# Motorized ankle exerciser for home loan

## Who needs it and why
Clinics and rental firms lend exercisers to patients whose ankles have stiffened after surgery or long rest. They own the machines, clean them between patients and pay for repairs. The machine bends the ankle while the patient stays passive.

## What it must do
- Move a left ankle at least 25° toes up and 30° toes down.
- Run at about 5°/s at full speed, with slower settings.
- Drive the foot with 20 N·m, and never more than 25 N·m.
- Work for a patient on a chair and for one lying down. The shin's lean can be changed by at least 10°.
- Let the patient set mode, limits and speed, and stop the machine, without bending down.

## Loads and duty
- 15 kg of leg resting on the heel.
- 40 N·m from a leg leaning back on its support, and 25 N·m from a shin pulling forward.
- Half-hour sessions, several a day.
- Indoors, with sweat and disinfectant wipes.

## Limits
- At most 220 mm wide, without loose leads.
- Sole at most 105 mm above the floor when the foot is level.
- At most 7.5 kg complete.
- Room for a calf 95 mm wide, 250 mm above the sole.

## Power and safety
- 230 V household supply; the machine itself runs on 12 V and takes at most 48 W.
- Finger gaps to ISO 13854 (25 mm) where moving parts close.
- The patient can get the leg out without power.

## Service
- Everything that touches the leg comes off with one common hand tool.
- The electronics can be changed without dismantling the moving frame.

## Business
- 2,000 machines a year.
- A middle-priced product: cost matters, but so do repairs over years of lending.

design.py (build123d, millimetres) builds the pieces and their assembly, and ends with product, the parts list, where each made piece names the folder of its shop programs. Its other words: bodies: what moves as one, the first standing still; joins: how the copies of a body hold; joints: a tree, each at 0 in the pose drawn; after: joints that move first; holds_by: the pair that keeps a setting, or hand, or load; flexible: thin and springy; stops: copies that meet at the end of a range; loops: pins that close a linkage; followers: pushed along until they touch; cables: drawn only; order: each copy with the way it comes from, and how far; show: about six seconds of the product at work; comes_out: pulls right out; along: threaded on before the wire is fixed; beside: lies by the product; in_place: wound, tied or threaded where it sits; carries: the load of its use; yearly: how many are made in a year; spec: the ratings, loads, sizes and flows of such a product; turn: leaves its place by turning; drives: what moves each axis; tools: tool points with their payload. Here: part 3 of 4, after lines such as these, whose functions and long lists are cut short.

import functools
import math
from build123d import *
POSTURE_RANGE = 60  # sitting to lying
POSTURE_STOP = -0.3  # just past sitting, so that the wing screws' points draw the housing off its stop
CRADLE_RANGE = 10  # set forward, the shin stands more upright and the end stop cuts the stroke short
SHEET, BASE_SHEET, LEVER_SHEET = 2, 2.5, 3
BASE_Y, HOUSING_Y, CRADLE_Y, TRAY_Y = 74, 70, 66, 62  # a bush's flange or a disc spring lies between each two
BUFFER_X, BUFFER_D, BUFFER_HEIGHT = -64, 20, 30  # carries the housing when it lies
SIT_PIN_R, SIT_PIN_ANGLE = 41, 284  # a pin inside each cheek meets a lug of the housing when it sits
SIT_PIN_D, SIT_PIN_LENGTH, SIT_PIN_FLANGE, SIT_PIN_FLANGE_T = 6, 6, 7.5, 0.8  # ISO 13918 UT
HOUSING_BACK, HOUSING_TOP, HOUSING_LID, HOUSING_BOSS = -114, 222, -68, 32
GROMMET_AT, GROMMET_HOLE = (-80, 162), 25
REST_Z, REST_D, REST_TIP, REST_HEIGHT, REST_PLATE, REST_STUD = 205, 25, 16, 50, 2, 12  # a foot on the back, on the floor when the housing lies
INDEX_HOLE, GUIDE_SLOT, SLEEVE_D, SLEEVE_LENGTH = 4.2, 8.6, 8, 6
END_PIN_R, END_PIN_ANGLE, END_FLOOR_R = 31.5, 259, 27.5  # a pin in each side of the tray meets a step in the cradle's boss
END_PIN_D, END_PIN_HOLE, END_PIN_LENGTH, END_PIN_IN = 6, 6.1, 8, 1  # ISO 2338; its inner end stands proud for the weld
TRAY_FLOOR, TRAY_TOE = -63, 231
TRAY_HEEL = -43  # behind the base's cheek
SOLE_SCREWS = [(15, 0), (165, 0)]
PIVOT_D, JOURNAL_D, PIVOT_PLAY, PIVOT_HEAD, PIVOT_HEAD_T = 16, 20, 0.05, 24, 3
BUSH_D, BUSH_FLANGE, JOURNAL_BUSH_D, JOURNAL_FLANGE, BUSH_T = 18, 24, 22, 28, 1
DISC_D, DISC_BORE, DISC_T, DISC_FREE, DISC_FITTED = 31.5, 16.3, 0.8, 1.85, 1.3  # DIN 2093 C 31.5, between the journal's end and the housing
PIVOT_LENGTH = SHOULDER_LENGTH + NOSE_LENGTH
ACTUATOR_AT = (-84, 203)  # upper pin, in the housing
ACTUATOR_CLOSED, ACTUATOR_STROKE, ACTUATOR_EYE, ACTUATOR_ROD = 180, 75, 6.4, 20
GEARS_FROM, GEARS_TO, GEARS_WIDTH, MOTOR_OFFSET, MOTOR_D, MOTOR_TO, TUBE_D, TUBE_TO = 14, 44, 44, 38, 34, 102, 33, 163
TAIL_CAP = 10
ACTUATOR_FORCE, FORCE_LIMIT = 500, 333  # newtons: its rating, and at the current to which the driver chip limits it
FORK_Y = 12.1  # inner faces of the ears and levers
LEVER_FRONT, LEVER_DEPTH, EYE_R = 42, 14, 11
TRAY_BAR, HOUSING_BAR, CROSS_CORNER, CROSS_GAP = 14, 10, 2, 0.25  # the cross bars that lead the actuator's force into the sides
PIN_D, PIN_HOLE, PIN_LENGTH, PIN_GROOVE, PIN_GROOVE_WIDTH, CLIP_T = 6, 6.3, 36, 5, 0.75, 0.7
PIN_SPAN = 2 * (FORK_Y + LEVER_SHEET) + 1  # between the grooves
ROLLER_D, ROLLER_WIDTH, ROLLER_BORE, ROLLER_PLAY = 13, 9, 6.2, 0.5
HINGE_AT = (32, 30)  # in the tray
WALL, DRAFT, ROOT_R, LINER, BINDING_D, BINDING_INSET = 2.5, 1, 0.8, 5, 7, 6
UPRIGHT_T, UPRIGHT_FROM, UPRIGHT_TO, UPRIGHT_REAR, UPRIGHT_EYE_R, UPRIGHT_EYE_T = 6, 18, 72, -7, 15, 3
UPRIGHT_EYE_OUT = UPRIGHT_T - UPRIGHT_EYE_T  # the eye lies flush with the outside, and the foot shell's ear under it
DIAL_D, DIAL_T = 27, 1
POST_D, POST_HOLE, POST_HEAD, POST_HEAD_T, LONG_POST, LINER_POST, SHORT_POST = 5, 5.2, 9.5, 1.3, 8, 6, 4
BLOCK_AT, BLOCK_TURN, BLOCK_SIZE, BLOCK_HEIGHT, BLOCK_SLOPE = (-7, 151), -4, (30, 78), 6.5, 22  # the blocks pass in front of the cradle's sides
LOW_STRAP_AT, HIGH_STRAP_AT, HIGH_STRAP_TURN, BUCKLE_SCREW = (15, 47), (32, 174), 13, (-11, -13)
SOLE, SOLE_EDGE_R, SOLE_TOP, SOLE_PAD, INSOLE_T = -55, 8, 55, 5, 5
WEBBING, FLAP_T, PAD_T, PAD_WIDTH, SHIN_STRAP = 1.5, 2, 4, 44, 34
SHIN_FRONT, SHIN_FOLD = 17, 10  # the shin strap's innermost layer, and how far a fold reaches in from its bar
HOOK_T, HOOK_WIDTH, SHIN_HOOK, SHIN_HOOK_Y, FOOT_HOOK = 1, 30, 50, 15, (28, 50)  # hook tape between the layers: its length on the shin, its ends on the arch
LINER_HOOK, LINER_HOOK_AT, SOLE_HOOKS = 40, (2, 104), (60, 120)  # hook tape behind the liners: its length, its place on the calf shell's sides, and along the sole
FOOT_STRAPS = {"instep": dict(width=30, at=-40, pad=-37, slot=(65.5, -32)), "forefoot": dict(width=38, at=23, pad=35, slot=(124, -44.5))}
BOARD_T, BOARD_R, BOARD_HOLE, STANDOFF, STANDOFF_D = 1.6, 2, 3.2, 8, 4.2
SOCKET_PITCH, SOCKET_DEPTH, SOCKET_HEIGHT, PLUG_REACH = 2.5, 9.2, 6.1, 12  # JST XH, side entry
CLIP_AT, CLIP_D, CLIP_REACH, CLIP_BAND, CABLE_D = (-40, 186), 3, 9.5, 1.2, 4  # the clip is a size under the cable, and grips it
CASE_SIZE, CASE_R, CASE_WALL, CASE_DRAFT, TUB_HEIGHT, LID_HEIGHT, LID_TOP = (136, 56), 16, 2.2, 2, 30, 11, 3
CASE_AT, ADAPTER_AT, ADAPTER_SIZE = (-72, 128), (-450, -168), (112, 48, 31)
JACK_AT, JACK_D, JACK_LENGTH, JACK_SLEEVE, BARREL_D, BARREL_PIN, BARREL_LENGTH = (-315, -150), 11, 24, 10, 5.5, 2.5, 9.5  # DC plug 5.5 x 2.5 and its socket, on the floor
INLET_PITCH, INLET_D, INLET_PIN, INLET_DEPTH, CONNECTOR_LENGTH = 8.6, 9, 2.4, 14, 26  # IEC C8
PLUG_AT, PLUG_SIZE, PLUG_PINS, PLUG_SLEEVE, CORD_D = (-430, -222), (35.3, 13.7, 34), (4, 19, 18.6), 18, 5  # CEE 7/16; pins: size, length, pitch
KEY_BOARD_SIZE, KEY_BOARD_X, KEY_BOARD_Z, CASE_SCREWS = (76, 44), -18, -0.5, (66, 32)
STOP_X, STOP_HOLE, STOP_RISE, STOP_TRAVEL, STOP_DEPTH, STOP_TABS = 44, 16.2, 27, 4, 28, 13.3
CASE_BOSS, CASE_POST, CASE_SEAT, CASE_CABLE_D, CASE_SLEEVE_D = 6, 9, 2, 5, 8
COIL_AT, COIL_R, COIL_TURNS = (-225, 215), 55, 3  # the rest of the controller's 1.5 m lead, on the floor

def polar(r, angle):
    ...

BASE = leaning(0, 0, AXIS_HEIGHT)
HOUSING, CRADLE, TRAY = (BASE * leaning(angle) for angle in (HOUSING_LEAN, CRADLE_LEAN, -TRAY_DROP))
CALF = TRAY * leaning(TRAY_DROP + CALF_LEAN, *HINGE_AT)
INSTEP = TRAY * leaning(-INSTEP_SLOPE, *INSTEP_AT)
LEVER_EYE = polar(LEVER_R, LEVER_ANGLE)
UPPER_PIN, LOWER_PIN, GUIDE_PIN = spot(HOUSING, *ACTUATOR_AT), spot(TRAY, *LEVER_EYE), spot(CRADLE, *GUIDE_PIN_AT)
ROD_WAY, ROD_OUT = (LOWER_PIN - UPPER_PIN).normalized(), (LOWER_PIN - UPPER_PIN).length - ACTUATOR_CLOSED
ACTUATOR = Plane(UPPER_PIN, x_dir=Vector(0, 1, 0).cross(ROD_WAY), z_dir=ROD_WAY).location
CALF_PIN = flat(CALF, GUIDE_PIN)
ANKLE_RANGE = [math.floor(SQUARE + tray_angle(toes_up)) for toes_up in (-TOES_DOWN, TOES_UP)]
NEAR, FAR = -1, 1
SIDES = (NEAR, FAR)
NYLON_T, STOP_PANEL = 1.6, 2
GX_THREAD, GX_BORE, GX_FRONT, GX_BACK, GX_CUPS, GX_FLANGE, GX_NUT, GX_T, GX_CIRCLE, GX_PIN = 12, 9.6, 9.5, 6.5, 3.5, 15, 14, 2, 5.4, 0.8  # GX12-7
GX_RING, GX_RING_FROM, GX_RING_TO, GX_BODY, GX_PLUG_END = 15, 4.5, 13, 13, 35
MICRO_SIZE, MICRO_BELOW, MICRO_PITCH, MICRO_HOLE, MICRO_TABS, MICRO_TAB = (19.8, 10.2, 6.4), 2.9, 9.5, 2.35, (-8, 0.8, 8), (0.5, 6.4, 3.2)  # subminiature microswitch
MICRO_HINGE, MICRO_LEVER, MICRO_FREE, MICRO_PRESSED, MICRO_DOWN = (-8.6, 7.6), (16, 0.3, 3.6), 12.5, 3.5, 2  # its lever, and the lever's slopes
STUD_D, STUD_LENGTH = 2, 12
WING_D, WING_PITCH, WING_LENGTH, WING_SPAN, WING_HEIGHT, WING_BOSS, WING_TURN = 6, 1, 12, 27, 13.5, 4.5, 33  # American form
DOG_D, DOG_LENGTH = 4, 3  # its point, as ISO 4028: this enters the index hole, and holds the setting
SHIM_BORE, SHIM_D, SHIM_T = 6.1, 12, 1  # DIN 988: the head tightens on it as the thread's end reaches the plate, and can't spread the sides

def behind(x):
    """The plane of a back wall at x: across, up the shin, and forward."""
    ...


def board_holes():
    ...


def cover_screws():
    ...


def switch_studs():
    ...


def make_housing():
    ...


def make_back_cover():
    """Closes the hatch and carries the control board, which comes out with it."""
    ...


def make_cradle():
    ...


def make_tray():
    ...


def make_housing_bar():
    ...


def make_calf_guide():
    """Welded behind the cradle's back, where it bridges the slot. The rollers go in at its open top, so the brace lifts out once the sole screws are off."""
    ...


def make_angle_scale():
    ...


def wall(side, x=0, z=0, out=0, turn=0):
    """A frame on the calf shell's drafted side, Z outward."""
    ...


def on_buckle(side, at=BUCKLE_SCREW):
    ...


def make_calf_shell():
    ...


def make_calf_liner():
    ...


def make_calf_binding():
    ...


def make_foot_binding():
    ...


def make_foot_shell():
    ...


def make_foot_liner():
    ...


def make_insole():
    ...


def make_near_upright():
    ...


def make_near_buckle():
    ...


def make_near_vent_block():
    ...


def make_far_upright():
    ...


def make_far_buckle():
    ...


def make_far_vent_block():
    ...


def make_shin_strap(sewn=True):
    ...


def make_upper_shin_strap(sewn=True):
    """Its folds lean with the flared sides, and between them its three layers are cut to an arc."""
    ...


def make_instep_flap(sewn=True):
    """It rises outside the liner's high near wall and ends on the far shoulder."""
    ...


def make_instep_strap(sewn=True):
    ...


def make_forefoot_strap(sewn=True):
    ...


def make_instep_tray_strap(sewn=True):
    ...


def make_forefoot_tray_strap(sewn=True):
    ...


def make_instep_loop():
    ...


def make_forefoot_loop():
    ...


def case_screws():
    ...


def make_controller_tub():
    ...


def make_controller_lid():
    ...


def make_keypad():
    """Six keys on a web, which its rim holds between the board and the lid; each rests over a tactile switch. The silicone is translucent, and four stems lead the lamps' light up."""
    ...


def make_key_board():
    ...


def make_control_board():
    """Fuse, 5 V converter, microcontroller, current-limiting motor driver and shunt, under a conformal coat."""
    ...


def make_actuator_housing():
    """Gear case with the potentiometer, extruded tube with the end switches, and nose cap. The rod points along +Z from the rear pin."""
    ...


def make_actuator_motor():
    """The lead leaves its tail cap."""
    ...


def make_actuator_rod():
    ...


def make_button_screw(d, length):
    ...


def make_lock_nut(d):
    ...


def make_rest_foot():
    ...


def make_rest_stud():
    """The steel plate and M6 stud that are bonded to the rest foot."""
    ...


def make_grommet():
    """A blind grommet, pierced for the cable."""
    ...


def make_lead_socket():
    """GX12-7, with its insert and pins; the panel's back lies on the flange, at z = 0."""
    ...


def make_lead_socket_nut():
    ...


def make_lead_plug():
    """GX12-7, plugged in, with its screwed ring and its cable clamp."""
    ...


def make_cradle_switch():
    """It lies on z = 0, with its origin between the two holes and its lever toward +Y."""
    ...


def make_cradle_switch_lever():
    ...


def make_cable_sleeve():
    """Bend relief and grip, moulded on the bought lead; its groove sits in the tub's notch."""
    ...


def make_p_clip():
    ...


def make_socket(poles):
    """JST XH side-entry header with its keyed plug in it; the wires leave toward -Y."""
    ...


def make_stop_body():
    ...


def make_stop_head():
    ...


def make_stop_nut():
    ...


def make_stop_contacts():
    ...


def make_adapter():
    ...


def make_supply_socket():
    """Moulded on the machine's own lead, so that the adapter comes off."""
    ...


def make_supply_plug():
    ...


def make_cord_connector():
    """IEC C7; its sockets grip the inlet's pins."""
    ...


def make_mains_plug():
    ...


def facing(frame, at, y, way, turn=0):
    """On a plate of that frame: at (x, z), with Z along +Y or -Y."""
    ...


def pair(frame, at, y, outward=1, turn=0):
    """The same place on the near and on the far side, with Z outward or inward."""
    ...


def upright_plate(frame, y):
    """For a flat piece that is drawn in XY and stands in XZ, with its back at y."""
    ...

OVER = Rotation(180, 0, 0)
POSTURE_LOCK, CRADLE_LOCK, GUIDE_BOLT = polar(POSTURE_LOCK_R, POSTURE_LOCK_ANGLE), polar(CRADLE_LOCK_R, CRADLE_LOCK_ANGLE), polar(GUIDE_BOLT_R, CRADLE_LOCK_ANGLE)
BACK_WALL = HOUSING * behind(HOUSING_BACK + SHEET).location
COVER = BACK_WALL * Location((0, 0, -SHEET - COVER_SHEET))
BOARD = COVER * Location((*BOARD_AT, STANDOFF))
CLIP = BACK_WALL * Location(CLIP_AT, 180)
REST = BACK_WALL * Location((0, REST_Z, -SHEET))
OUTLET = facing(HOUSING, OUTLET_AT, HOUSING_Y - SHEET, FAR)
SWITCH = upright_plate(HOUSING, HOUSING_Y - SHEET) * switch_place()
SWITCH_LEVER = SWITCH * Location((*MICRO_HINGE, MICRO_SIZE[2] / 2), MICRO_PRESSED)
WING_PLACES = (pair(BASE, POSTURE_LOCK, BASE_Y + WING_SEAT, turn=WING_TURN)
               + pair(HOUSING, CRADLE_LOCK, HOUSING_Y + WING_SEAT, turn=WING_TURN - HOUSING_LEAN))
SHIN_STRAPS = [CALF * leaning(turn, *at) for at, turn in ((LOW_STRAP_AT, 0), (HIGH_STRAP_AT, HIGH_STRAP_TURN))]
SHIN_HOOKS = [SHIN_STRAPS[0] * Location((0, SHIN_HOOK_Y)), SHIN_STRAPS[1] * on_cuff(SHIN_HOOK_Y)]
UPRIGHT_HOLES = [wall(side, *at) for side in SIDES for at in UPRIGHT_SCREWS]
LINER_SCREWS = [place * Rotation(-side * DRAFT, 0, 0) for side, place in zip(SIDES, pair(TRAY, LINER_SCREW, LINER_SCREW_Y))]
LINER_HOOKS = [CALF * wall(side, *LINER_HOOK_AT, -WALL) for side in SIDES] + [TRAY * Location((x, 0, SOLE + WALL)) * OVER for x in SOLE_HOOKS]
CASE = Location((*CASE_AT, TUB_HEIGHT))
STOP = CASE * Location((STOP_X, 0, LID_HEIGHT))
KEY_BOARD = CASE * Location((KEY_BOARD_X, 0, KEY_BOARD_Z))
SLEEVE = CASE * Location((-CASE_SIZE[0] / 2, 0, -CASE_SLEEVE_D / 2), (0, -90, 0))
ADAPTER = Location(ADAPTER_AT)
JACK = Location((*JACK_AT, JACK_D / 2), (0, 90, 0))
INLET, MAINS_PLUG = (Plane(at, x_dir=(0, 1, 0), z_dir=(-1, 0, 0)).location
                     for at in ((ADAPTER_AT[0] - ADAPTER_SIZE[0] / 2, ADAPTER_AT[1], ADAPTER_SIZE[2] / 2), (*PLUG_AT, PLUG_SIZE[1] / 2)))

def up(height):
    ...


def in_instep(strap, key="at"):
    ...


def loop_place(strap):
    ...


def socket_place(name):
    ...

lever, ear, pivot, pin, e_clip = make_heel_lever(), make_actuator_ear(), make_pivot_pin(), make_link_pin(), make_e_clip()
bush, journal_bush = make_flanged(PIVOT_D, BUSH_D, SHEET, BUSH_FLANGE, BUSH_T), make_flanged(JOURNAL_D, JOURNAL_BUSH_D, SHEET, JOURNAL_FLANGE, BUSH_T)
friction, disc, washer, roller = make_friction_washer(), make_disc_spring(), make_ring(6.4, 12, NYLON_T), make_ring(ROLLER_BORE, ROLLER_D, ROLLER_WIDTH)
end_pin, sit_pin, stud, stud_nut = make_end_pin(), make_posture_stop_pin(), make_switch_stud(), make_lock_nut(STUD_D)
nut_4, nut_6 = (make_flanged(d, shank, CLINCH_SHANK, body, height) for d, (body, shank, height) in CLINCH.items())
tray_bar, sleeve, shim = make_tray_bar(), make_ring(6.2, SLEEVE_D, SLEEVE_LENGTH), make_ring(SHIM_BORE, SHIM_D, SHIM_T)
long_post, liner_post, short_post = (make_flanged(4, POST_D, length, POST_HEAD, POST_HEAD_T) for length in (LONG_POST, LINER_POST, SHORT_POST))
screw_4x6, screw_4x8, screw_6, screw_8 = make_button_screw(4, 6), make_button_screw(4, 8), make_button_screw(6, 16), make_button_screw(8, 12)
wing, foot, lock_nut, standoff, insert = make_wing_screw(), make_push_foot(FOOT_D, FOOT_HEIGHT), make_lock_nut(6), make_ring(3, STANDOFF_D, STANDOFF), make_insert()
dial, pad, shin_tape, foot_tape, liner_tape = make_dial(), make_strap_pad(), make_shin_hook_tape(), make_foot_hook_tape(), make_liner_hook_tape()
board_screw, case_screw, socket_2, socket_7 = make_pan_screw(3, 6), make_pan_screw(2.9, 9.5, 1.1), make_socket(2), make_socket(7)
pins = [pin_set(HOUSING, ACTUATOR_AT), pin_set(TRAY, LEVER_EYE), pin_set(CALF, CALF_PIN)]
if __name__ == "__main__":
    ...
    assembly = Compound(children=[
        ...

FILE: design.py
        *[place * sit_pin for place in pair(BASE, polar(SIT_PIN_R, SIT_PIN_ANGLE), BASE_Y - BASE_SHEET, -1)],  # Posture stop pin
        *[place * friction for place in pair(HOUSING, (0, 0), HOUSING_Y)],  # Friction washer
        *[place * bush for place in pair(HOUSING, (0, 0), HOUSING_Y)],  # Pivot bush
        *[place * journal_bush for place in pair(CRADLE, (0, 0), CRADLE_Y - SHEET, -1) + pair(TRAY, (0, 0), TRAY_Y - SHEET, -1)],  # Journal bush
        *[place * nut_6 for place in pair(BASE, POSTURE_LOCK, BASE_Y) + pair(HOUSING, CRADLE_LOCK, HOUSING_Y)],  # Lock clinch nut
        *[place * wing for place in WING_PLACES],  # Wing screw
        *[place * up(-SHIM_T) * shim for place in WING_PLACES],  # Shim washer
        HOUSING * make_housing(),  # Housing-1
        *[upright_plate(HOUSING, y) * ear for y in (-FORK_Y, FORK_Y + LEVER_SHEET)],  # Actuator ear
        HOUSING * behind(HOUSING_LID - LEVER_SHEET).location * Location((0, HOUSING_TOP - SHEET - HOUSING_BAR / 2)) * make_housing_bar(),  # Housing bar-1
        REST * make_rest_foot(),  # Rest foot-1
        REST * make_rest_stud(),  # Rest stud-1
        REST * up(SHEET) * lock_nut,  # Rest nut-1
        COVER * make_back_cover(),  # Back cover-1
        *[BACK_WALL * Location(at) * nut_4 for at in cover_screws()],  # Cover clinch nut
        *[COVER * Location(at) * OVER * screw_4x6 for at in cover_screws()],  # Cover screw
        *[place * screw_6 for place in pair(HOUSING, GUIDE_BOLT, HOUSING_Y)],  # Guide bolt
        *[place * sleeve for place in pair(HOUSING, GUIDE_BOLT, HOUSING_Y - SHEET, -1)],  # Guide sleeve
        *[place * lock_nut for place in pair(HOUSING, GUIDE_BOLT, HOUSING_Y - SHEET - SLEEVE_LENGTH, -1)],  # Guide nut
        CRADLE * make_cradle(),  # Cradle-1
        CRADLE * make_calf_guide(),  # Calf guide-1
        TRAY * make_tray(),  # Tray-1
        *[place * end_pin for place in pair(TRAY, polar(END_PIN_R, END_PIN_ANGLE), TRAY_Y - SHEET - END_PIN_IN)],  # End pin
        facing(TRAY, (0, 0), TRAY_Y, FAR) * make_angle_scale(),  # Angle scale-1
        *[upright_plate(TRAY, y) * lever for y in (-FORK_Y, FORK_Y + LEVER_SHEET)],  # Heel lever
        *[TRAY * behind(x).location * Location((0, z)) * tray_bar for x, z in ((TRAY_HEEL, TRAY_FLOOR + SHEET + TRAY_BAR / 2), (LEVER_FRONT, TRAY_FLOOR - TRAY_BAR / 2))],  # Tray bar
        ACTUATOR * make_actuator_housing(),  # Actuator housing-1
        ACTUATOR * make_actuator_motor(),  # Actuator motor-1
        ACTUATOR * up(ROD_OUT) * make_actuator_rod(),  # Actuator rod-1
        *[place * pin for place, clips in pins],  # Link pin
        *[clip * e_clip for place, clips in pins for clip in clips],  # E-clip
        *[place * washer for frame, at in ((HOUSING, ACTUATOR_AT), (TRAY, LEVER_EYE)) for place in pair(frame, at, ACTUATOR_ROD / 2 + 0.25)],  # Eye washer
        *[place * roller for place in pair(CALF, CALF_PIN, PIN_SPAN / 2 - 0.2, -1)],  # Roller
        BOARD * make_control_board(),  # Control board-1
        *[BOARD * Location((*at, -STANDOFF)) * standoff for at in board_holes()],  # Standoff
        *[BOARD * Location((*at, BOARD_T)) * board_screw for at in board_holes()],  # Board screw
        *[socket_place(name) * socket_2 for name in ("supply", "stop")],  # Two-pole socket
        socket_place("switch") * make_socket(3),  # Three-pole socket-1
        socket_place("actuator") * make_socket(6),  # Six-pole socket-1
        *[socket_place(name) * socket_7 for name in ("controller", "lead")],  # Seven-pole socket
        SWITCH * make_cradle_switch(),  # Cradle switch-1
        SWITCH_LEVER * make_cradle_switch_lever(),  # Cradle switch lever-1
        *[facing(HOUSING, at, HOUSING_Y, NEAR) * stud for at in switch_studs()],  # Switch stud
        *[facing(HOUSING, at, HOUSING_Y - SHEET - MICRO_SIZE[2], NEAR) * stud_nut for at in switch_studs()],  # Switch nut
        facing(HOUSING, GROMMET_AT, -HOUSING_Y, NEAR) * make_grommet(),  # Grommet-1
        OUTLET * make_lead_socket(),  # Lead socket-1
        OUTLET * up(SHEET) * make_lead_socket_nut(),  # Lead socket nut-1
        OUTLET * make_lead_plug(),  # Lead plug-1
        CLIP * make_p_clip(),  # Cable clip-1
        CLIP * Location((CLIP_REACH, 0, -SHEET)) * OVER * make_button_screw(4, 10),  # Clip screw-1
        CLIP * Location((CLIP_REACH, 0, 2 * CLIP_BAND + 0.05)) * make_lock_nut(4),  # Clip nut-1
        TRAY * make_foot_shell(),  # Foot shell-1
        *[TRAY * Location((*at, TRAY_FLOOR + SHEET)) * OVER * insert for at in SOLE_SCREWS],  # Sole insert
        *[TRAY * Location((*at, TRAY_FLOOR)) * OVER * screw_4x8 for at in SOLE_SCREWS],  # Sole screw
        TRAY * make_foot_liner(),  # Foot liner-1
        *[place * up(-LINER_POST - 0.2) * OVER * liner_post for place in LINER_SCREWS],  # Liner post
        *[place * screw_4x6 for place in LINER_SCREWS],  # Liner screw
        TRAY * make_foot_binding(),  # Foot binding-1
        *[place * liner_tape for place in LINER_HOOKS],  # Liner hook tape
        TRAY * up(SOLE + WALL + SOLE_PAD) * make_insole(),  # Insole-1
        CALF * make_calf_shell(),  # Calf shell-1
        CALF * make_calf_liner(),  # Calf liner-1
        CALF * make_calf_binding(),  # Calf binding-1
        CALF * wall(NEAR) * make_near_upright(),  # Near upright-1
        CALF * wall(FAR) * make_far_upright(),  # Far upright-1
        CALF * wall(NEAR, *HIGH_STRAP_AT, turn=HIGH_STRAP_TURN) * make_near_buckle(),  # Near buckle-1
        CALF * wall(FAR, *HIGH_STRAP_AT, turn=HIGH_STRAP_TURN) * make_far_buckle(),  # Far buckle-1
        CALF * wall(NEAR, *BLOCK_AT, turn=BLOCK_TURN) * make_near_vent_block(),  # Near vent block-1
        CALF * wall(FAR, *BLOCK_AT, turn=BLOCK_TURN) * make_far_vent_block(),  # Far vent block-1

        *[CALF * wall(side, out=UPRIGHT_T) * dial for side in SIDES],  # Dial
        *[CALF * wall(side, out=UPRIGHT_EYE_OUT - NYLON_T - 0.2) * washer for side in SIDES],  # Hinge washer
        *[CALF * place * OVER * long_post for place in [hole * up(-WALL) for hole in UPRIGHT_HOLES] + [wall(side, out=UPRIGHT_T - LONG_POST) for side in SIDES]],  # Long post
        *[CALF * on_buckle(side) * up(-WALL) * OVER * short_post for side in SIDES],  # Short post
        *[CALF * place * screw_4x6 for place in [hole * up(UPRIGHT_T) for hole in UPRIGHT_HOLES] + [wall(side, out=UPRIGHT_T + DIAL_T) for side in SIDES] + [on_buckle(side) * up(WALL) for side in SIDES]],  # Brace screw
        SHIN_STRAPS[0] * make_shin_strap(),  # Shin strap-1
        SHIN_STRAPS[1] * make_upper_shin_strap(),  # Upper shin strap-1
        *[place * Location((SHIN_FRONT + layer * (WEBBING + HOOK_T), 0)) * shin_tape for place in SHIN_HOOKS for layer in (0.5, 1.5)],  # Shin hook tape
        INSTEP * make_instep_flap(),  # Instep flap-1
        *[in_instep(name, "pad") * pad for name in FOOT_STRAPS],  # Strap pad
        TRAY * make_instep_strap(),  # Instep strap-1
        TRAY * make_forefoot_strap(),  # Forefoot strap-1
        *[in_instep(name) * foot_tape for name in FOOT_STRAPS],  # Foot hook tape
        loop_place("instep") * make_instep_loop(),  # Instep loop-1
        loop_place("forefoot") * make_forefoot_loop(),  # Forefoot loop-1
        TRAY * make_instep_tray_strap(),  # Instep tray strap-1
        TRAY * make_forefoot_tray_strap(),  # Forefoot tray strap-1
        CASE * make_controller_tub(),  # Controller tub-1
        CASE * make_controller_lid(),  # Controller lid-1
        KEY_BOARD * make_key_board(),  # Key board-1
        KEY_BOARD * up(BOARD_T) * make_keypad(),  # Keypad-1
        *[CASE * Location((*at, KEY_BOARD_Z - CASE_SEAT)) * OVER * case_screw for at in case_screws()],  # Case screw
        STOP * make_stop_body(),  # Stop button body-1
        STOP * make_stop_head(),  # Stop button head-1
        STOP * up(STOP_PANEL - LID_TOP) * make_stop_nut(),  # Stop button nut-1
        STOP * make_stop_contacts(),  # Stop button contacts-1
        SLEEVE * make_cable_sleeve(),  # Cable sleeve-1
        ADAPTER * make_adapter(),  # Adapter-1
        JACK * make_supply_socket(),  # Supply socket-1
        JACK * OVER * make_supply_plug(),  # Supply plug-1
        INLET * make_cord_connector(),  # Cord connector-1
        MAINS_PLUG * make_mains_plug(),  # Mains plug-1
    ])


# Product

def xyz(vector):
    return [round(v, 3) for v in vector]


def at_in(frame, *point):
    return xyz((frame * Location(point)).position)


def way_in(frame, *way):
    return xyz((frame * Location(way)).position - frame.position)


def copies(name, *numbers):
    return [f"{name}-{n}" for n in numbers]


def ones(*names):
    return [f"{name}-1" for name in names]


def made(name, material, finish, **more):
    return {name: {"folder": name.lower().replace(" ", "_"), "material": material, "finish": finish, **more}}


def thread(male, d, pitch, start, end):
    return [{"male": male, "d": d, "pitch": pitch, "from": [0, 0, start], "to": [0, 0, end]}]


def put(names, way, travel):
    return {"put": names, "from": way, "travel": travel}


def put_both(name, first, travel, outward=1):
    """The near copy and the far one, each from its own side."""
    return [put([f"{name}-{first + k}"], [0, side * outward, 0], travel) for k, side in enumerate(SIDES)]


def through(body, frame, *points):
    return [[body, at_in(frame, *point), way_in(frame, *way)] for point, way in points]


def plug(body, name, way, pole=0):
    return through(body, socket_place(name), ((pole * SOCKET_PITCH, -PLUG_REACH, SOCKET_HEIGHT / 2), (0, way, 0)))


POWDER, SHELL, BLACK, PALE, BLUE = "white paint", "white plastic", "black rubber", "#dcdcda plastic", "#27397f plastic"
ACTUATOR_NAME = f"electric linear actuator 12 V, {ACTUATOR_FORCE} N at 1.25 A, 6 mm/s, stroke {ACTUATOR_STROKE}, self-locking, with end switches and 10k potentiometer"
REST_NAME, SOCKET_NAME = f"conical rubber bumper {REST_D} x {REST_HEIGHT}, stud M6 x {REST_STUD}", "round panel socket GX12 with nut, 7 pins, 125 V, 3 A"
SWITCH_NAME, HOOK_NAME = "lever microswitch 20 x 10, changeover, 5 A, solder tags", f"low-profile hook tape {HOOK_WIDTH} x {HOOK_T}, sew-on, by the metre"
STOP_NAME = "emergency stop button 16 mm, 30 mm head, twist release, 1 NC"
AXLE, Y_NEAR, Y_FAR, ABOVE, BELOW = xyz(BASE.position), [0, -1, 0], [0, 1, 0], [0, 0, 1], [0, 0, -1]
FRONT, SHIN, OVER_TRAY, UNDER_TRAY = way_in(HOUSING, 1, 0, 0), way_in(CRADLE, 0, 0, 1), way_in(TRAY, 0, 0, 1), way_in(TRAY, 0, 0, -1)
BEHIND, CALF_OPEN = way_in(HOUSING, -1, 0, 0), way_in(CALF, 1, 0, 0)
LOCK_TURNS = 5
LOCKS = dict(zip(("near posture lock", "far posture lock", "near cradle lock", "far cradle lock"),
                 zip(("base", "base", "housing", "housing"), pair(BASE, POSTURE_LOCK, BASE_Y) + pair(HOUSING, CRADLE_LOCK, HOUSING_Y))))
BOARD_SOCKETS, KEY_BOARD_SOCKETS = ones("Two-pole socket", "Three-pole socket", "Six-pole socket", "Seven-pole socket"), ["Two-pole socket-2", "Seven-pole socket-2"]
SHIN_STRAP_COPIES = ones("Shin strap", "Upper shin strap")
FOOT_STRAP_COPIES = ones(*[f"{strap} {piece}" for strap in ("Instep", "Forefoot") for piece in ("strap", "loop", "tray strap")])


def released(joint):
    return {name: 360 * LOCK_TURNS for name in LOCKS if joint in name}


def scaled(way, length):
    return [round(v * length, 3) for v in way]


def pin_steps(number, leaves):
    """A link pin comes in beside its fork and is pushed across; the clips follow."""
    across = [0, -PIN_LENGTH - 1, 0]
    return [{"put": [f"Link pin-{number}"], "path": [across, leaves]}, put(copies("E-clip", 2 * number - 1, 2 * number), xyz(Vector(*leaves).normalized()), 30)]


def side_steps(k, side):
    """Upright, buckle and vent block of one side of the calf shell."""
    name, out, flared = ("Near", "Far")[k], way_in(CALF * wall(side), 0, 0, 1), way_in(CALF * on_buckle(side), 0, 0, 1)
    numbers = range(3 * k + 1, 3 * k + 4)
    return [put(ones(f"{name} upright"), out, 20), put(copies("Long post", *numbers), scaled(out, -1), 15), put(copies("Brace screw", *numbers), out, 15),
            put(ones(f"{name} vent block", f"{name} buckle"), flared, 20), put([f"Short post-{k + 1}"], scaled(flared, -1), 15), put([f"Brace screw-{9 + k}"], flared, 15)]


def harness_steps(k, name):
    """One foot strap with its pad, loop and tray strap; all are sewn flat at the bench."""
    pad, tray, strap, tape = ({"put": [copy], "in_place": "threaded"} for copy in (f"Strap pad-{k}", f"{name} tray strap-1", f"{name} strap-1", f"Foot hook tape-{k}"))
    return [pad, {"group": f"{name} loop and tray strap", "steps": [{"put": [f"{name} loop-1"]}, tray]}, put([f"@{name} loop and tray strap"], Y_NEAR, 130), strap, tape]


def hinge_steps(k, side):
    out, inward = way_in(CALF * wall(side), 0, 0, 1), way_in(CALF * wall(side), 0, 0, -1)
    return [put([f"Hinge washer-{k + 1}"], way_in(CALF * wall(side), -1, 0, 0), 30), put([f"Long post-{7 + k}"], inward, 15), put([f"Dial-{k + 1}"], out, 10), put([f"Brace screw-{7 + k}"], out, 15)]


product = {
    "name": "Motorized ankle exerciser",
    "yearly": 2000,
    "pieces": {
        **made("Base", "steel DC01", POWDER), **made("Housing", "steel DC01", POWDER), **made("Cradle", "steel DC01", POWDER),
        **made("Tray", "steel DC01", POWDER), **made("Calf guide", "mild steel S235", POWDER), **made("Back cover", "steel DC01", POWDER),
        **made("Tray bar", "mild steel S235", POWDER), **made("Housing bar", "mild steel S235", POWDER),
        **made("Heel lever", "mild steel S235", POWDER), **made("Actuator ear", "mild steel S235", POWDER),
        **made("Angle scale", "aluminium 5052-H32", "aluminium"), **made("Dial", "stainless steel 304", "stainless steel"),
        **made("Pivot pin", "free-cutting steel 11SMnPb30", "zinc steel", threads=thread(False, 8, 1.25, PIVOT_LENGTH, -PIVOT_HEAD_T)),
        **made("Link pin", "free-cutting steel 11SMnPb30", "zinc steel"), **made("Friction washer", "cork", "cork"),
        **made("Calf shell", "ABS", SHELL), **made("Foot shell", "ABS", SHELL),
        **made("Near upright", "acetal (POM)", SHELL), **made("Far upright", "acetal (POM)", SHELL),
        **made("Near buckle", "acetal (POM)", SHELL), **made("Far buckle", "acetal (POM)", SHELL),
        **made("Near vent block", "ABS", SHELL), **made("Far vent block", "ABS", SHELL),
        **made("Calf liner", "foam", BLUE, inside=BLACK), **made("Foot liner", "foam", BLUE, inside=BLACK),  # foam faced with fabric, looped behind
        **made("Insole", "foam", "#2a2a2a plastic"), **made("Instep flap", "fabric", BLACK), **made("Shin strap", "fabric", BLACK),
        **made("Upper shin strap", "fabric", BLACK), **made("Strap pad", "foam", PALE),
        **made("Instep strap", "fabric", PALE), **made("Instep tray strap", "fabric", PALE),
        **made("Forefoot strap", "fabric", PALE), **made("Forefoot tray strap", "fabric", PALE),
        **made("Instep loop", "stainless spring steel 301", "stainless steel"), **made("Forefoot loop", "stainless spring steel 301", "stainless steel"),
        **made("Control board", "FR4", "black plastic"), **made("Key board", "FR4", "black plastic"),
        **made("Controller tub", "ABS", SHELL), **made("Controller lid", "ABS", SHELL), **made("Keypad", "silicone", "grey plastic"),
        "Calf binding": {"bought": "nylon-covered foam piping 7 mm, by the metre", "material": "fabric", "finish": BLACK, "grams": 10.5},
        "Foot binding": {"bought": "nylon-covered foam piping 7 mm, by the metre", "material": "fabric", "finish": BLACK, "grams": 9},
        "Shin hook tape": {"bought": HOOK_NAME, "material": "fabric", "finish": BLACK, "grams": 0.5},
        "Foot hook tape": {"bought": HOOK_NAME, "material": "fabric", "finish": PALE, "grams": 0.8},
        "Liner hook tape": {"bought": f"low-profile hook tape {HOOK_WIDTH} x {HOOK_T}, self-adhesive, by the metre", "material": "fabric", "finish": BLACK, "grams": 0.4},
        "Actuator housing": {"bought": ACTUATOR_NAME, "material": "aluminium and zinc", "finish": "aluminium", "grams": 410},
        "Actuator motor": {"bought": ACTUATOR_NAME, "material": "steel", "finish": "black paint", "grams": 270},
        "Actuator rod": {"bought": ACTUATOR_NAME, "material": "stainless steel", "finish": "chrome", "grams": 230},
        "Stop button body": {"bought": STOP_NAME, "material": "pa6", "finish": "black plastic", "grams": 5, "threads": thread(True, 16, 1, -9.5, -0.5)},
        "Stop button head": {"bought": STOP_NAME, "material": "pa6", "finish": "red plastic", "grams": 6},
        "Stop button nut": {"bought": STOP_NAME, "material": "pa6", "finish": "grey plastic", "grams": 1.5, "threads": thread(False, 16, 1, -5.9, -STOP_PANEL)},
        "Stop button contacts": {"bought": STOP_NAME, "material": "pa6", "finish": "grey plastic", "grams": 5},
        "Adapter": {"bought": "desktop power supply adapter 230 V to 12 V, 4 A, 48 W, medical class II, fused, IEC C8 inlet", "material": "PC", "finish": "black plastic", "grams": 210},
        "Supply plug": {"bought": "DC plug 5.5 x 2.5, 5 A, moulded on the adapter's lead", "material": "pvc", "finish": "black plastic", "grams": 5},
        "Supply socket": {"bought": "in-line DC socket 5.5 x 2.5, 5 A, moulded on a lead 2 x 0.33 mm2", "material": "pvc", "finish": "black plastic", "grams": 5},  # AWG 22, the most that a JST XH contact takes
        "Cord connector": {"bought": "IEC C7 connector 2.5 A, moulded on the mains cord", "material": "pvc", "finish": "black plastic", "grams": 8},
        "Mains plug": {"bought": "mains plug CEE 7/16, 2.5 A, moulded on a cord 2 x 0.75 mm2", "material": "pvc", "finish": "black plastic", "grams": 18},
        "Two-pole socket": {"bought": "JST XH side-entry header S2B-XH-A with plug, 3 A", "material": "pa6", "finish": SHELL, "grams": 0.6},
        "Three-pole socket": {"bought": "JST XH side-entry header S3B-XH-A with plug, 3 A", "material": "pa6", "finish": SHELL, "grams": 0.8},
        "Six-pole socket": {"bought": "JST XH side-entry header S6B-XH-A with plug, 3 A", "material": "pa6", "finish": SHELL, "grams": 1.4},
        "Seven-pole socket": {"bought": "JST XH side-entry header S7B-XH-A with plug, 3 A", "material": "pa6", "finish": SHELL, "grams": 1.6},
        "Grommet": {"bought": "blind rubber grommet for a 25 mm hole", "material": "rubber", "finish": BLACK, "grams": 2.5},
        "Lead socket": {"bought": SOCKET_NAME, "material": "zinc alloy, nickel plated", "finish": "nickel", "grams": 6.3, "threads": thread(True, GX_THREAD, 1, 0, GX_FRONT)},
        "Lead socket nut": {"bought": SOCKET_NAME, "material": "brass, nickel plated", "finish": "nickel", "grams": 1, "threads": thread(False, GX_THREAD, 1, 0, GX_T)},
        "Lead plug": {"bought": "round cable plug GX12 with screwed ring, 7 contacts, 125 V, 3 A", "material": "zinc alloy, nickel plated", "finish": "nickel", "grams": 12.7,
                      "threads": thread(False, GX_THREAD, 1, GX_RING_FROM, GX_FRONT)},
        "Cradle switch": {"bought": SWITCH_NAME, "material": "pbt", "finish": "black plastic", "grams": 1.6},
        "Cradle switch lever": {"bought": SWITCH_NAME, "material": "stainless steel 301", "finish": "stainless steel", "grams": 0.15},
        "Cable sleeve": {"bought": "bend relief grommet, moulded on a 5 mm lead", "material": "rubber", "finish": BLACK, "grams": 1},
        "Cable clip": {"bought": "nylon P-clip 3 mm, 10 wide, M4, black", "material": "pa6", "finish": "black plastic", "grams": 0.6},
        "Rubber foot": {"bought": "push-in rubber foot 16 x 4", "material": "rubber", "finish": BLACK, "grams": 1.2},
        "Buffer": {"bought": f"push-in rubber buffer {BUFFER_D} x {BUFFER_HEIGHT}", "material": "rubber", "finish": "light grey plastic", "grams": 10.7},
        "Rest foot": {"bought": REST_NAME, "material": "rubber", "finish": "light grey plastic", "grams": 18.7},
        "Rest stud": {"bought": REST_NAME, "material": "steel", "finish": "zinc steel", "grams": 10, "threads": thread(True, 6, 1, 0, REST_STUD)},
        "Pivot bush": {"bought": f"flanged plain bush {PIVOT_D} x {BUSH_D} x 3, flange {BUSH_FLANGE}, plastic", "material": "acetal (POM)", "finish": SHELL, "grams": 0.5},
        "Journal bush": {"bought": f"flanged plain bush {JOURNAL_D} x {JOURNAL_BUSH_D} x 3, flange {JOURNAL_FLANGE}, plastic", "material": "acetal (POM)", "finish": SHELL, "grams": 0.6},
        "Disc spring": {"bought": f"disc spring DIN 2093 C, {DISC_D} x {DISC_BORE} x {DISC_T}, 687 N", "material": "spring steel 51CrV4", "finish": "phosphated, dark grey", "grams": 3.6, "flexible": True},
        "Roller": {"bought": f"plain acetal roller {ROLLER_D} x {ROLLER_WIDTH}, bore {ROLLER_BORE}", "material": "acetal (POM)", "finish": SHELL, "grams": 1.7},
        "End pin": {"bought": f"ISO2338 {END_PIN_D}x{END_PIN_LENGTH}", "material": "mild steel S235", "finish": POWDER},
        "Posture stop pin": {"bought": f"weld pin {SIT_PIN_D} x {SIT_PIN_LENGTH}, ISO 13918 UT, steel 4.8", "material": "mild steel S235", "finish": POWDER, "grams": 1.4},
        "Wing screw": {"bought": "wing screw M6 x 12 with dog point, American form, span 27", "material": "steel", "finish": "zinc steel", "grams": 8,
                       "threads": thread(True, WING_D, WING_PITCH, 0, DOG_LENGTH - WING_LENGTH)},
        "Shim washer": {"bought": f"shim washer DIN 988, {WING_D} x {SHIM_D} x {SHIM_T}", "material": "steel", "finish": "zinc steel", "grams": 0.7},
        "Guide sleeve": {"bought": "round spacer M6 x 6, bore 6.2, outside 8, steel", "material": "steel", "finish": "zinc steel", "grams": 1},
        "Long post": {"bought": "binding post M4, 5 x 8", "material": "steel", "finish": "nickel", "grams": 1, "threads": thread(False, 4, 0.7, POST_HEAD_T, -LONG_POST)},
        "Liner post": {"bought": "binding post M4, 5 x 6", "material": "steel", "finish": "nickel", "grams": 0.9, "threads": thread(False, 4, 0.7, POST_HEAD_T, -LINER_POST)},
        "Short post": {"bought": "binding post M4, 5 x 4", "material": "steel", "finish": "nickel", "grams": 0.8, "threads": thread(False, 4, 0.7, POST_HEAD_T, -SHORT_POST)},
        # Pivot, sole, brace and liner screws are bought with a nylon locking patch
        **{name: {"bought": f"ISO7380 {size}", "finish": "stainless steel"} for name, size in (
            ("Pivot screw", "M8x12"), ("Guide bolt", "M6x16"), ("Sole screw", "M4x8"), ("Brace screw", "M4x6"), ("Clip screw", "M4x10"),
            ("Cover screw", "M4x6"))},
        "Liner screw": {"bought": "ISO7380 M4x6", "finish": "blackened steel"},
        "Board screw": {"bought": "ISO7045 M3x6"}, "Case screw": {"bought": "TAPPING 2.9x9.5"},
        "Switch stud": {"bought": f"STUD M{STUD_D}x{STUD_LENGTH}"}, "Switch nut": {"bought": f"ISO10511 M{STUD_D}"}, "Rest nut": {"bought": "ISO10511 M6"},
        "Guide nut": {"bought": "ISO10511 M6"}, "Clip nut": {"bought": "ISO10511 M4"}, "E-clip": {"bought": "DIN6799 5", "finish": "stainless steel"},
        "Lock clinch nut": {"bought": "CLINCH M6"}, "Cover clinch nut": {"bought": "CLINCH M4"},
        "Standoff": {"bought": "STANDOFF M3x8"}, "Sole insert": {"bought": "INSERT M4x6"},
        "Eye washer": {"bought": "NYLON M6"}, "Hinge washer": {"bought": "NYLON M6"},
    },
    "bodies": {
        "base": ["Base-1"],
        "housing": ones("Housing", "Housing bar", "Back cover", "Control board", "Grommet", "Cable clip", "Clip screw", "Clip nut", "Link pin", "Cradle switch") + BOARD_SOCKETS
        + ones("Lead socket", "Lead socket nut", "Lead plug", "Rest foot", "Rest stud", "Rest nut")
        + [copy for name in ("Actuator ear", "Pivot bush", "Friction washer", "Guide bolt", "Guide sleeve", "Guide nut", "E-clip", "Eye washer", "Switch stud", "Switch nut")
           for copy in copies(name, 1, 2)]
        + [copy for name in ("Cover clinch nut", "Cover screw", "Standoff", "Board screw") for copy in copies(name, 1, 2, 3, 4)] + copies("Lock clinch nut", 3, 4),
        "cradle": ones("Cradle", "Calf guide") + copies("Journal bush", 1, 2),
        "tray": ones("Tray", "Angle scale", "Foot shell", "Foot liner", "Foot binding", "Insole", "Instep flap") + FOOT_STRAP_COPIES + copies("Journal bush", 3, 4) + ["Link pin-2"]
        + [copy for name in ("Heel lever", "Tray bar", "End pin", "Sole insert", "Sole screw", "Liner post", "Liner screw", "Strap pad", "Foot hook tape") for copy in copies(name, 1, 2)]
        + copies("E-clip", 3, 4) + copies("Eye washer", 3, 4) + copies("Liner hook tape", 3, 4),
        "actuator": ones("Actuator housing", "Actuator motor"),
        "rod": ["Actuator rod-1"],
        "calf": ones("Calf shell", "Calf liner", "Calf binding", *[f"{side} {piece}" for side in ("Near", "Far") for piece in ("upright", "buckle", "vent block")])
        + [copy for name in ("Dial", "Hinge washer", "Short post", "Roller") for copy in copies(name, 1, 2)] + SHIN_STRAP_COPIES + copies("Long post", *range(1, 9))
        + copies("Brace screw", *range(1, 11)) + copies("Shin hook tape", 1, 2, 3, 4) + copies("Liner hook tape", 1, 2) + ["Link pin-3"] + copies("E-clip", 5, 6),
        **{name: [f"Wing screw-{k}", f"Shim washer-{k}"] for k, name in enumerate(LOCKS, 1)},
        "stop button": ["Stop button head-1"],
        "switch lever": ["Cradle switch lever-1"],
    },
    "joins": [
        *[[copy, "Base-1", "snap"] for copy in copies("Rubber foot", 1, 2, 3, 4) + ["Buffer-1"]],
        *[[copy, "Base-1", "press"] for copy in copies("Lock clinch nut", 1, 2)],
        *[[copy, "Housing-1", "press"] for copy in copies("Lock clinch nut", 3, 4) + copies("Pivot bush", 1, 2) + copies("Cover clinch nut", 1, 2, 3, 4) + copies("Switch stud", 1, 2)],
        *[[copy, "Housing-1", "glue"] for copy in copies("Friction washer", 1, 2)],
        *[[copy, "Back cover-1", "press"] for copy in copies("Standoff", 1, 2, 3, 4)],
        *[[copy, "Cradle-1", "press"] for copy in copies("Journal bush", 1, 2)],
        *[[copy, "Tray-1", "press"] for copy in copies("Journal bush", 3, 4)],
        *[[copy, "Housing-1", "weld"] for copy in copies("Actuator ear", 1, 2) + ["Housing bar-1"]],  # TIG fillets, before the powder coat
        *[[copy, "Housing bar-1", "weld"] for copy in copies("Actuator ear", 1, 2)],
        ["Calf guide-1", "Cradle-1", "weld"],
        *[[copy, "Base-1", "weld"] for copy in copies("Posture stop pin", 1, 2)],  # by capacitor discharge
        *[[copy, "Tray-1", "weld"] for copy in copies("Heel lever", 1, 2) + copies("Tray bar", 1, 2) + copies("End pin", 1, 2)],
        *[[lever, bar, "weld"] for lever in copies("Heel lever", 1, 2) for bar in copies("Tray bar", 1, 2)],
        ["Grommet-1", "Housing-1", "snap"],
        *[[copy, "Control board-1", "solder"] for copy in BOARD_SOCKETS],
        *[[copy, "Key board-1", "solder"] for copy in KEY_BOARD_SOCKETS],
        *[[copy, "Foot shell-1", "press"] for copy in copies("Sole insert", 1, 2)],  # knurled, and melted in with a hot iron
        *[[copy, "Calf shell-1", "glue"] for copy in ones("Near vent block", "Far vent block") + copies("Liner hook tape", 1, 2)],
        *[[copy, "Foot shell-1", "glue"] for copy in copies("Liner hook tape", 3, 4)],
        *[[f"Liner hook tape-{k}", f"{liner} liner-1", "press"] for k, liner in enumerate(("Calf", "Calf", "Foot", "Foot"), 1)],  # pressed onto the hooks, and pulled off by hand
        ["Cord connector-1", "Adapter-1", "press"], ["Supply plug-1", "Supply socket-1", "press"],  # plugged in by hand
        ["Angle scale-1", "Tray-1", "glue"], ["Insole-1", "Foot liner-1", "glue"],
        ["Calf binding-1", "Calf liner-1", "sew"], ["Foot binding-1", "Foot liner-1", "sew"],
        *[join for k, name in enumerate(("Instep", "Forefoot"), 1) for join in (
            [f"{name} strap-1", f"{name} tray strap-1", "sew"], [f"Strap pad-{k}", f"{name} strap-1", "sew"],
            [f"Strap pad-{k}", "Instep flap-1", "sew"], [f"Foot hook tape-{k}", f"{name} strap-1", "sew"])],
        *[[copy, strap, "sew"] for k, strap in enumerate(SHIN_STRAP_COPIES, 1) for copy in copies("Shin hook tape", 2 * k - 1, 2 * k)],
        *[[strap, f"{side} {bar}-1", "tie"] for strap, bar in zip(SHIN_STRAP_COPIES, ("upright", "buckle")) for side in ("Near", "Far")],  # folded round the bar and hooked
    ],
    "joints": [
        *[{"name": name, "type": "screw", "on": body, "moves": name, "at": xyz(place.position), "axis": way_in(place, 0, 0, 1), "pitch": WING_PITCH,
           "range": [0, 360 * WING_LENGTH / WING_PITCH], "comes_out": True} for name, (body, place) in LOCKS.items()],
        {"name": "posture", "type": "hinge", "on": "base", "moves": "housing", "at": AXLE, "axis": Y_NEAR, "range": [POSTURE_STOP, POSTURE_RANGE],
         "after": released("posture"), "holds_by": ["Wing screw-1", "Housing-1"]},
        {"name": "cradle", "type": "hinge", "on": "housing", "moves": "cradle", "at": AXLE, "axis": Y_FAR, "range": [0, CRADLE_RANGE],
         "after": released("cradle"), "holds_by": ["Wing screw-3", "Cradle-1"]},
        # The whole range is with the cradle locked back. Locked forward, the controller ends the stroke 10 degrees sooner; should it not, the end pins stop the ankle at 31 degrees
        {"name": "ankle", "type": "hinge", "on": "housing", "moves": "tray", "at": AXLE, "axis": Y_NEAR, "range": ANKLE_RANGE, "after": {"cradle": 0}},
        {"name": "actuator swing", "type": "hinge", "on": "housing", "moves": "actuator", "at": xyz(UPPER_PIN), "axis": Y_NEAR},
        {"name": "stroke", "type": "slide", "on": "actuator", "moves": "rod", "at": xyz(LOWER_PIN), "axis": xyz(ROD_WAY),
         "range": [-round(ROD_OUT, 1), round(ACTUATOR_STROKE - ROD_OUT, 1)]},
        {"name": "brace hinge", "type": "hinge", "on": "tray", "moves": "calf", "at": xyz(CALF.position), "axis": Y_FAR},
        {"name": "stop", "type": "slide", "on": "base", "moves": "stop button", "at": at_in(STOP, 0, 0, STOP_RISE), "axis": BELOW, "range": [0, STOP_TRAVEL]},
        {"name": "cradle switch", "type": "hinge", "on": "housing", "moves": "switch lever", "at": xyz(SWITCH_LEVER.position), "axis": Y_NEAR,
         "range": [MICRO_DOWN - MICRO_PRESSED, MICRO_FREE - MICRO_PRESSED]},
    ],
    "followers": [{"joint": "cradle switch", "between": ["Cradle switch lever-1", "Cradle-1"], "toward": 1}],
    "stops": [{"joint": "posture", "at": POSTURE_STOP, "between": ["Housing-1", "Posture stop pin-1"]}, {"joint": "posture", "at": POSTURE_RANGE, "between": ["Housing-1", "Buffer-1"]},
              *[{"joint": "cradle", "at": at, "between": ["Guide sleeve-1", "Cradle-1"]} for at in (0, CRADLE_RANGE)]],
    "loops": [{"between": ["rod", "tray"], "at": xyz(LOWER_PIN), "axis": Y_NEAR},
              {"between": ["cradle", "calf"], "at": xyz(GUIDE_PIN), "axis": Y_NEAR, "type": "slot", "along": SHIN}],
    # A resistor at the driver chip limits the current to 0.94 A, whatever the program does: 333 N on an arm of 61 to 75 mm, 20 to 25 N m.
    # 6 mm/s are about 5 degrees a second; near toes up the controller slows the rod to 72 %. The lead screw locks itself, so there is no brake; after a stop, the hook tapes free the leg.
    "drives": [{"joint": "ankle", "by": ["Actuator housing-1", "Actuator rod-1"], "rated": 20, "peak": 25, "speed": 5}],
    "tools": [{"on": "Insole-1", "at": at_in(TRAY, HINGE_AT[0], 0, SOLE + WALL + SOLE_PAD + INSOLE_T), "payload_kg": 15}],
    # 230 V reaches only the double-insulated adapter, so the frame needs no earth. The 1.5 m mains cord is drawn short
    # 12 V, 4 A from the adapter: DC plug and socket, supply lead to J1, then fuse F1, 1.25 A, which a stalled motor (3 A) opens if the driver fails.
    # Motor rail, 12 V, 0.94 A: from F1 through pins 7 and 1 of the controller lead (J2, GX12 socket) and the stop button's NC contact to the driver U3.
    # 5 V, 0.4 A from the step-down converter U1: microcontroller U2, the potentiometer, the cradle switch and the key board.
    # Actuator cable (J3): motor from U3 on cores 5 and 6, with the end switches in series inside the actuator; 5 V, ground and the wiper, which gives U2 the stroke without homing.
    # Switch cable (J4): ground and both contacts of the cradle switch, to U2; unless they agree that the cradle is back, it takes the shorter stroke.
    # Controller lead (J2): pins 2 to 6 are ground, 5 V, the two key ladders and the lamps' data. U2 reads the motor rail and the shunt, and never restarts by itself.
    "cables": [
        {"d": CORD_D, "finish": BLACK, "through": [*through("base", MAINS_PLUG, ((0, 0, PLUG_SIZE[2] + PLUG_SLEEVE), (0, 0, 1)), ((0, -2, 110), (0, 0, 1)), ((27, 2, 137), (1, 0, 0))),
                                                   *through("base", INLET, ((0, 0, CONNECTOR_LENGTH), (0, 0, -1)))]},
        {"d": CABLE_D, "finish": BLACK, "through": [
            *through("base", ADAPTER, ((ADAPTER_SIZE[0] / 2 + 14, 0, ADAPTER_SIZE[2] / 2), (1, 0, 0))), *through("base", JACK, ((0, 0, -JACK_LENGTH - JACK_SLEEVE), (0, 0, 1)))]},
        {"d": CABLE_D, "finish": BLACK, "through": [
            *through("base", JACK, ((0, 0, JACK_LENGTH + JACK_SLEEVE), (0, 0, 1))),
            *through("base", Location(), ((-244, -146, CABLE_D / 2), (1, 0, 0)), ((-200, -150, 25), (1, 0, 1.4))),
            *through("housing", Location(), ((-165, -122, 178), (0.33, 0.36, 0.87)), ((-142, -90, 244), (0.2, 0.55, 0.8))),
            *through("housing", HOUSING, ((GROMMET_AT[0], -HOUSING_Y - 2, GROMMET_AT[1]), (0, 1, 0)), ((GROMMET_AT[0], -56, GROMMET_AT[1]), (0, 1, 0)),
                     ((GROMMET_AT[0], CLIP_AT[0], GROMMET_AT[1] + 16), (0, 0, 1)), ((GROMMET_AT[0], CLIP_AT[0], CLIP_AT[1] + 7), (0, 0, 1))),
            *through("housing", BACK_WALL, *[((CLIP_AT[0], CLIP_AT[1] + side * 7, CLIP_BAND + CLIP_D / 2), (0, -1, 0)) for side in (1, -1)]),
            *through("housing", HOUSING, ((-94, -56, 140), (0.3, -0.2, -1)), ((-86, -43, 120), (0.4, 1, 0)), ((-80, -30, 150), (0, 0.1, 1)), ((-91, -27, 175), (-1, 0, 0))),
            *plug("housing", "supply", 1)]},
        {"d": CABLE_D, "finish": BLACK, "through": [
            *through("actuator", ACTUATOR, ((0, MOTOR_OFFSET + 8, MOTOR_TO + TAIL_CAP), (0, 0, 1))),
            *through("housing", HOUSING, ((-86, 44, 62), (-1, -0.4, 0)), ((-101, 25, 80), (0, -0.3, 1))), *plug("housing", "actuator", 1)]},
        {"d": 3, "finish": BLACK, "through": [
            *through("housing", SWITCH, ((MICRO_TABS[1], -MICRO_BELOW - MICRO_TAB[1], MICRO_SIZE[2] / 2), (0, -1, 0))),
            *through("housing", HOUSING, ((-86, 56, 18), (-0.4, -0.6, 0.7)), ((-104, 38, 50), (-0.2, -0.7, 0.7)), ((-107, 0, 62), (0, -1, 0.1))), *plug("housing", "switch", 1)]},
        {"d": CABLE_D, "finish": BLACK, "through": [
            *plug("housing", "controller", -1),
            *through("housing", HOUSING, ((-107, 28, 118), (0, 0.2, -1)), ((-107, 47, 88), (0, 1, 0)), ((-107, 60, 102), (0, 0, 1)), ((-106, 45, 124), (0.1, 0, 1))),
            *through("housing", OUTLET, ((0, 0, -GX_BACK - GX_CUPS), (0, 0, 1)))]},
        {"d": CASE_CABLE_D, "finish": BLACK, "through": [
            *through("housing", OUTLET, ((0, 0, GX_PLUG_END), (0, 0, 1))),
            *through("base", Location(), ((-170, 150, 120), (0, 0.15, -1))),
            *through("base", Location(COIL_AT), *[((*polar(COIL_R, 90 * k), CASE_CABLE_D * (0.5 + 0.3 * k)), (*polar(1, 90 * k + 90), 0)) for k in range(4 * COIL_TURNS - 1)]),
            *through("base", SLEEVE, ((0, 0, 16), (0, 0, -1))), *plug("base", "lead", 1)]},
        *[{"d": 1.6, "finish": "red plastic", "through": [
            *plug("base", "stop", -1, side / 2),
            *through("base", STOP, ((-15, side * 4, -22), (0, side * 0.2, -1)), ((-1.4, side * STOP_TABS / 2, -STOP_DEPTH - 4), (1, 0, 0)))]} for side in SIDES],
    ],
    "order": [
        put(["Base-1"], ABOVE, 50), *put_both("Posture stop pin", 1, 20, -1),
        put(copies("Rubber foot", 1, 2, 3, 4), BELOW, 10), put(["Buffer-1"], ABOVE, 10), *put_both("Lock clinch nut", 1, 10),
        {"group": "control board", "steps": [{"put": ["Control board-1"]}, put(BOARD_SOCKETS, FRONT, 10)]},
        {"group": "cover", "steps": [{"put": ["Back cover-1"]}, put(copies("Standoff", 1, 2, 3, 4), BEHIND, 15), put(["@control board"], FRONT, 20),
                                     put(copies("Board screw", 1, 2, 3, 4), FRONT, 15)]},
        {"group": "cradle", "steps": [{"put": ["Cradle-1"]}, put(["Calf guide-1"], way_in(CRADLE, -1, 0, 0), 20), *put_both("Journal bush", 1, 10, -1)]},
        {"group": "tray", "steps": [{"put": ["Tray-1"]}, put(copies("Heel lever", 1, 2), UNDER_TRAY, 100), put(["Tray bar-1"], OVER_TRAY, 100),
                                    put(["Tray bar-2"], UNDER_TRAY, 20), *put_both("End pin", 1, 10, -1), *put_both("Journal bush", 3, 10, -1), put(["Angle scale-1"], Y_FAR, 10)]},
        {"group": "calf shell", "steps": [{"put": ["Calf shell-1"]}, *[step for k, side in enumerate(SIDES) for step in side_steps(k, side)],
                                          put(["Link pin-3"], Y_NEAR, 30), *put_both("Roller", 1, 15), put(copies("E-clip", 5, 6), way_in(CALF, -1, 0, 0), 15)]},
        *[{"group": f"shin strap {k}", "steps": [{"put": [strap]}, put(copies("Shin hook tape", 2 * k - 1, 2 * k), way_in(place, 0, 0, 1), 40)]}
          for k, (strap, place) in enumerate(zip(SHIN_STRAP_COPIES, SHIN_STRAPS), 1)],
        {"group": "harness", "steps": [{"put": ["Instep flap-1"]}, *harness_steps(1, "Instep"), *harness_steps(2, "Forefoot")]},
        # The hook tape goes in on the liners, and its adhesive then takes hold in the shells
        {"group": "calf liner", "steps": [{"put": ["Calf liner-1"]}, {"put": ["Calf binding-1"], "in_place": "tied"},
                                          *[put([f"Liner hook tape-{k}"], way_in(CALF * wall(side, *LINER_HOOK_AT), 0, 0, 1), 10) for k, side in enumerate(SIDES, 1)]]},
        {"group": "foot liner", "steps": [{"put": ["Foot liner-1"]}, {"put": ["Foot binding-1"], "in_place": "tied"}, put(["Insole-1"], OVER_TRAY, 80),
                                          put(copies("Liner hook tape", 3, 4), UNDER_TRAY, 10)]},
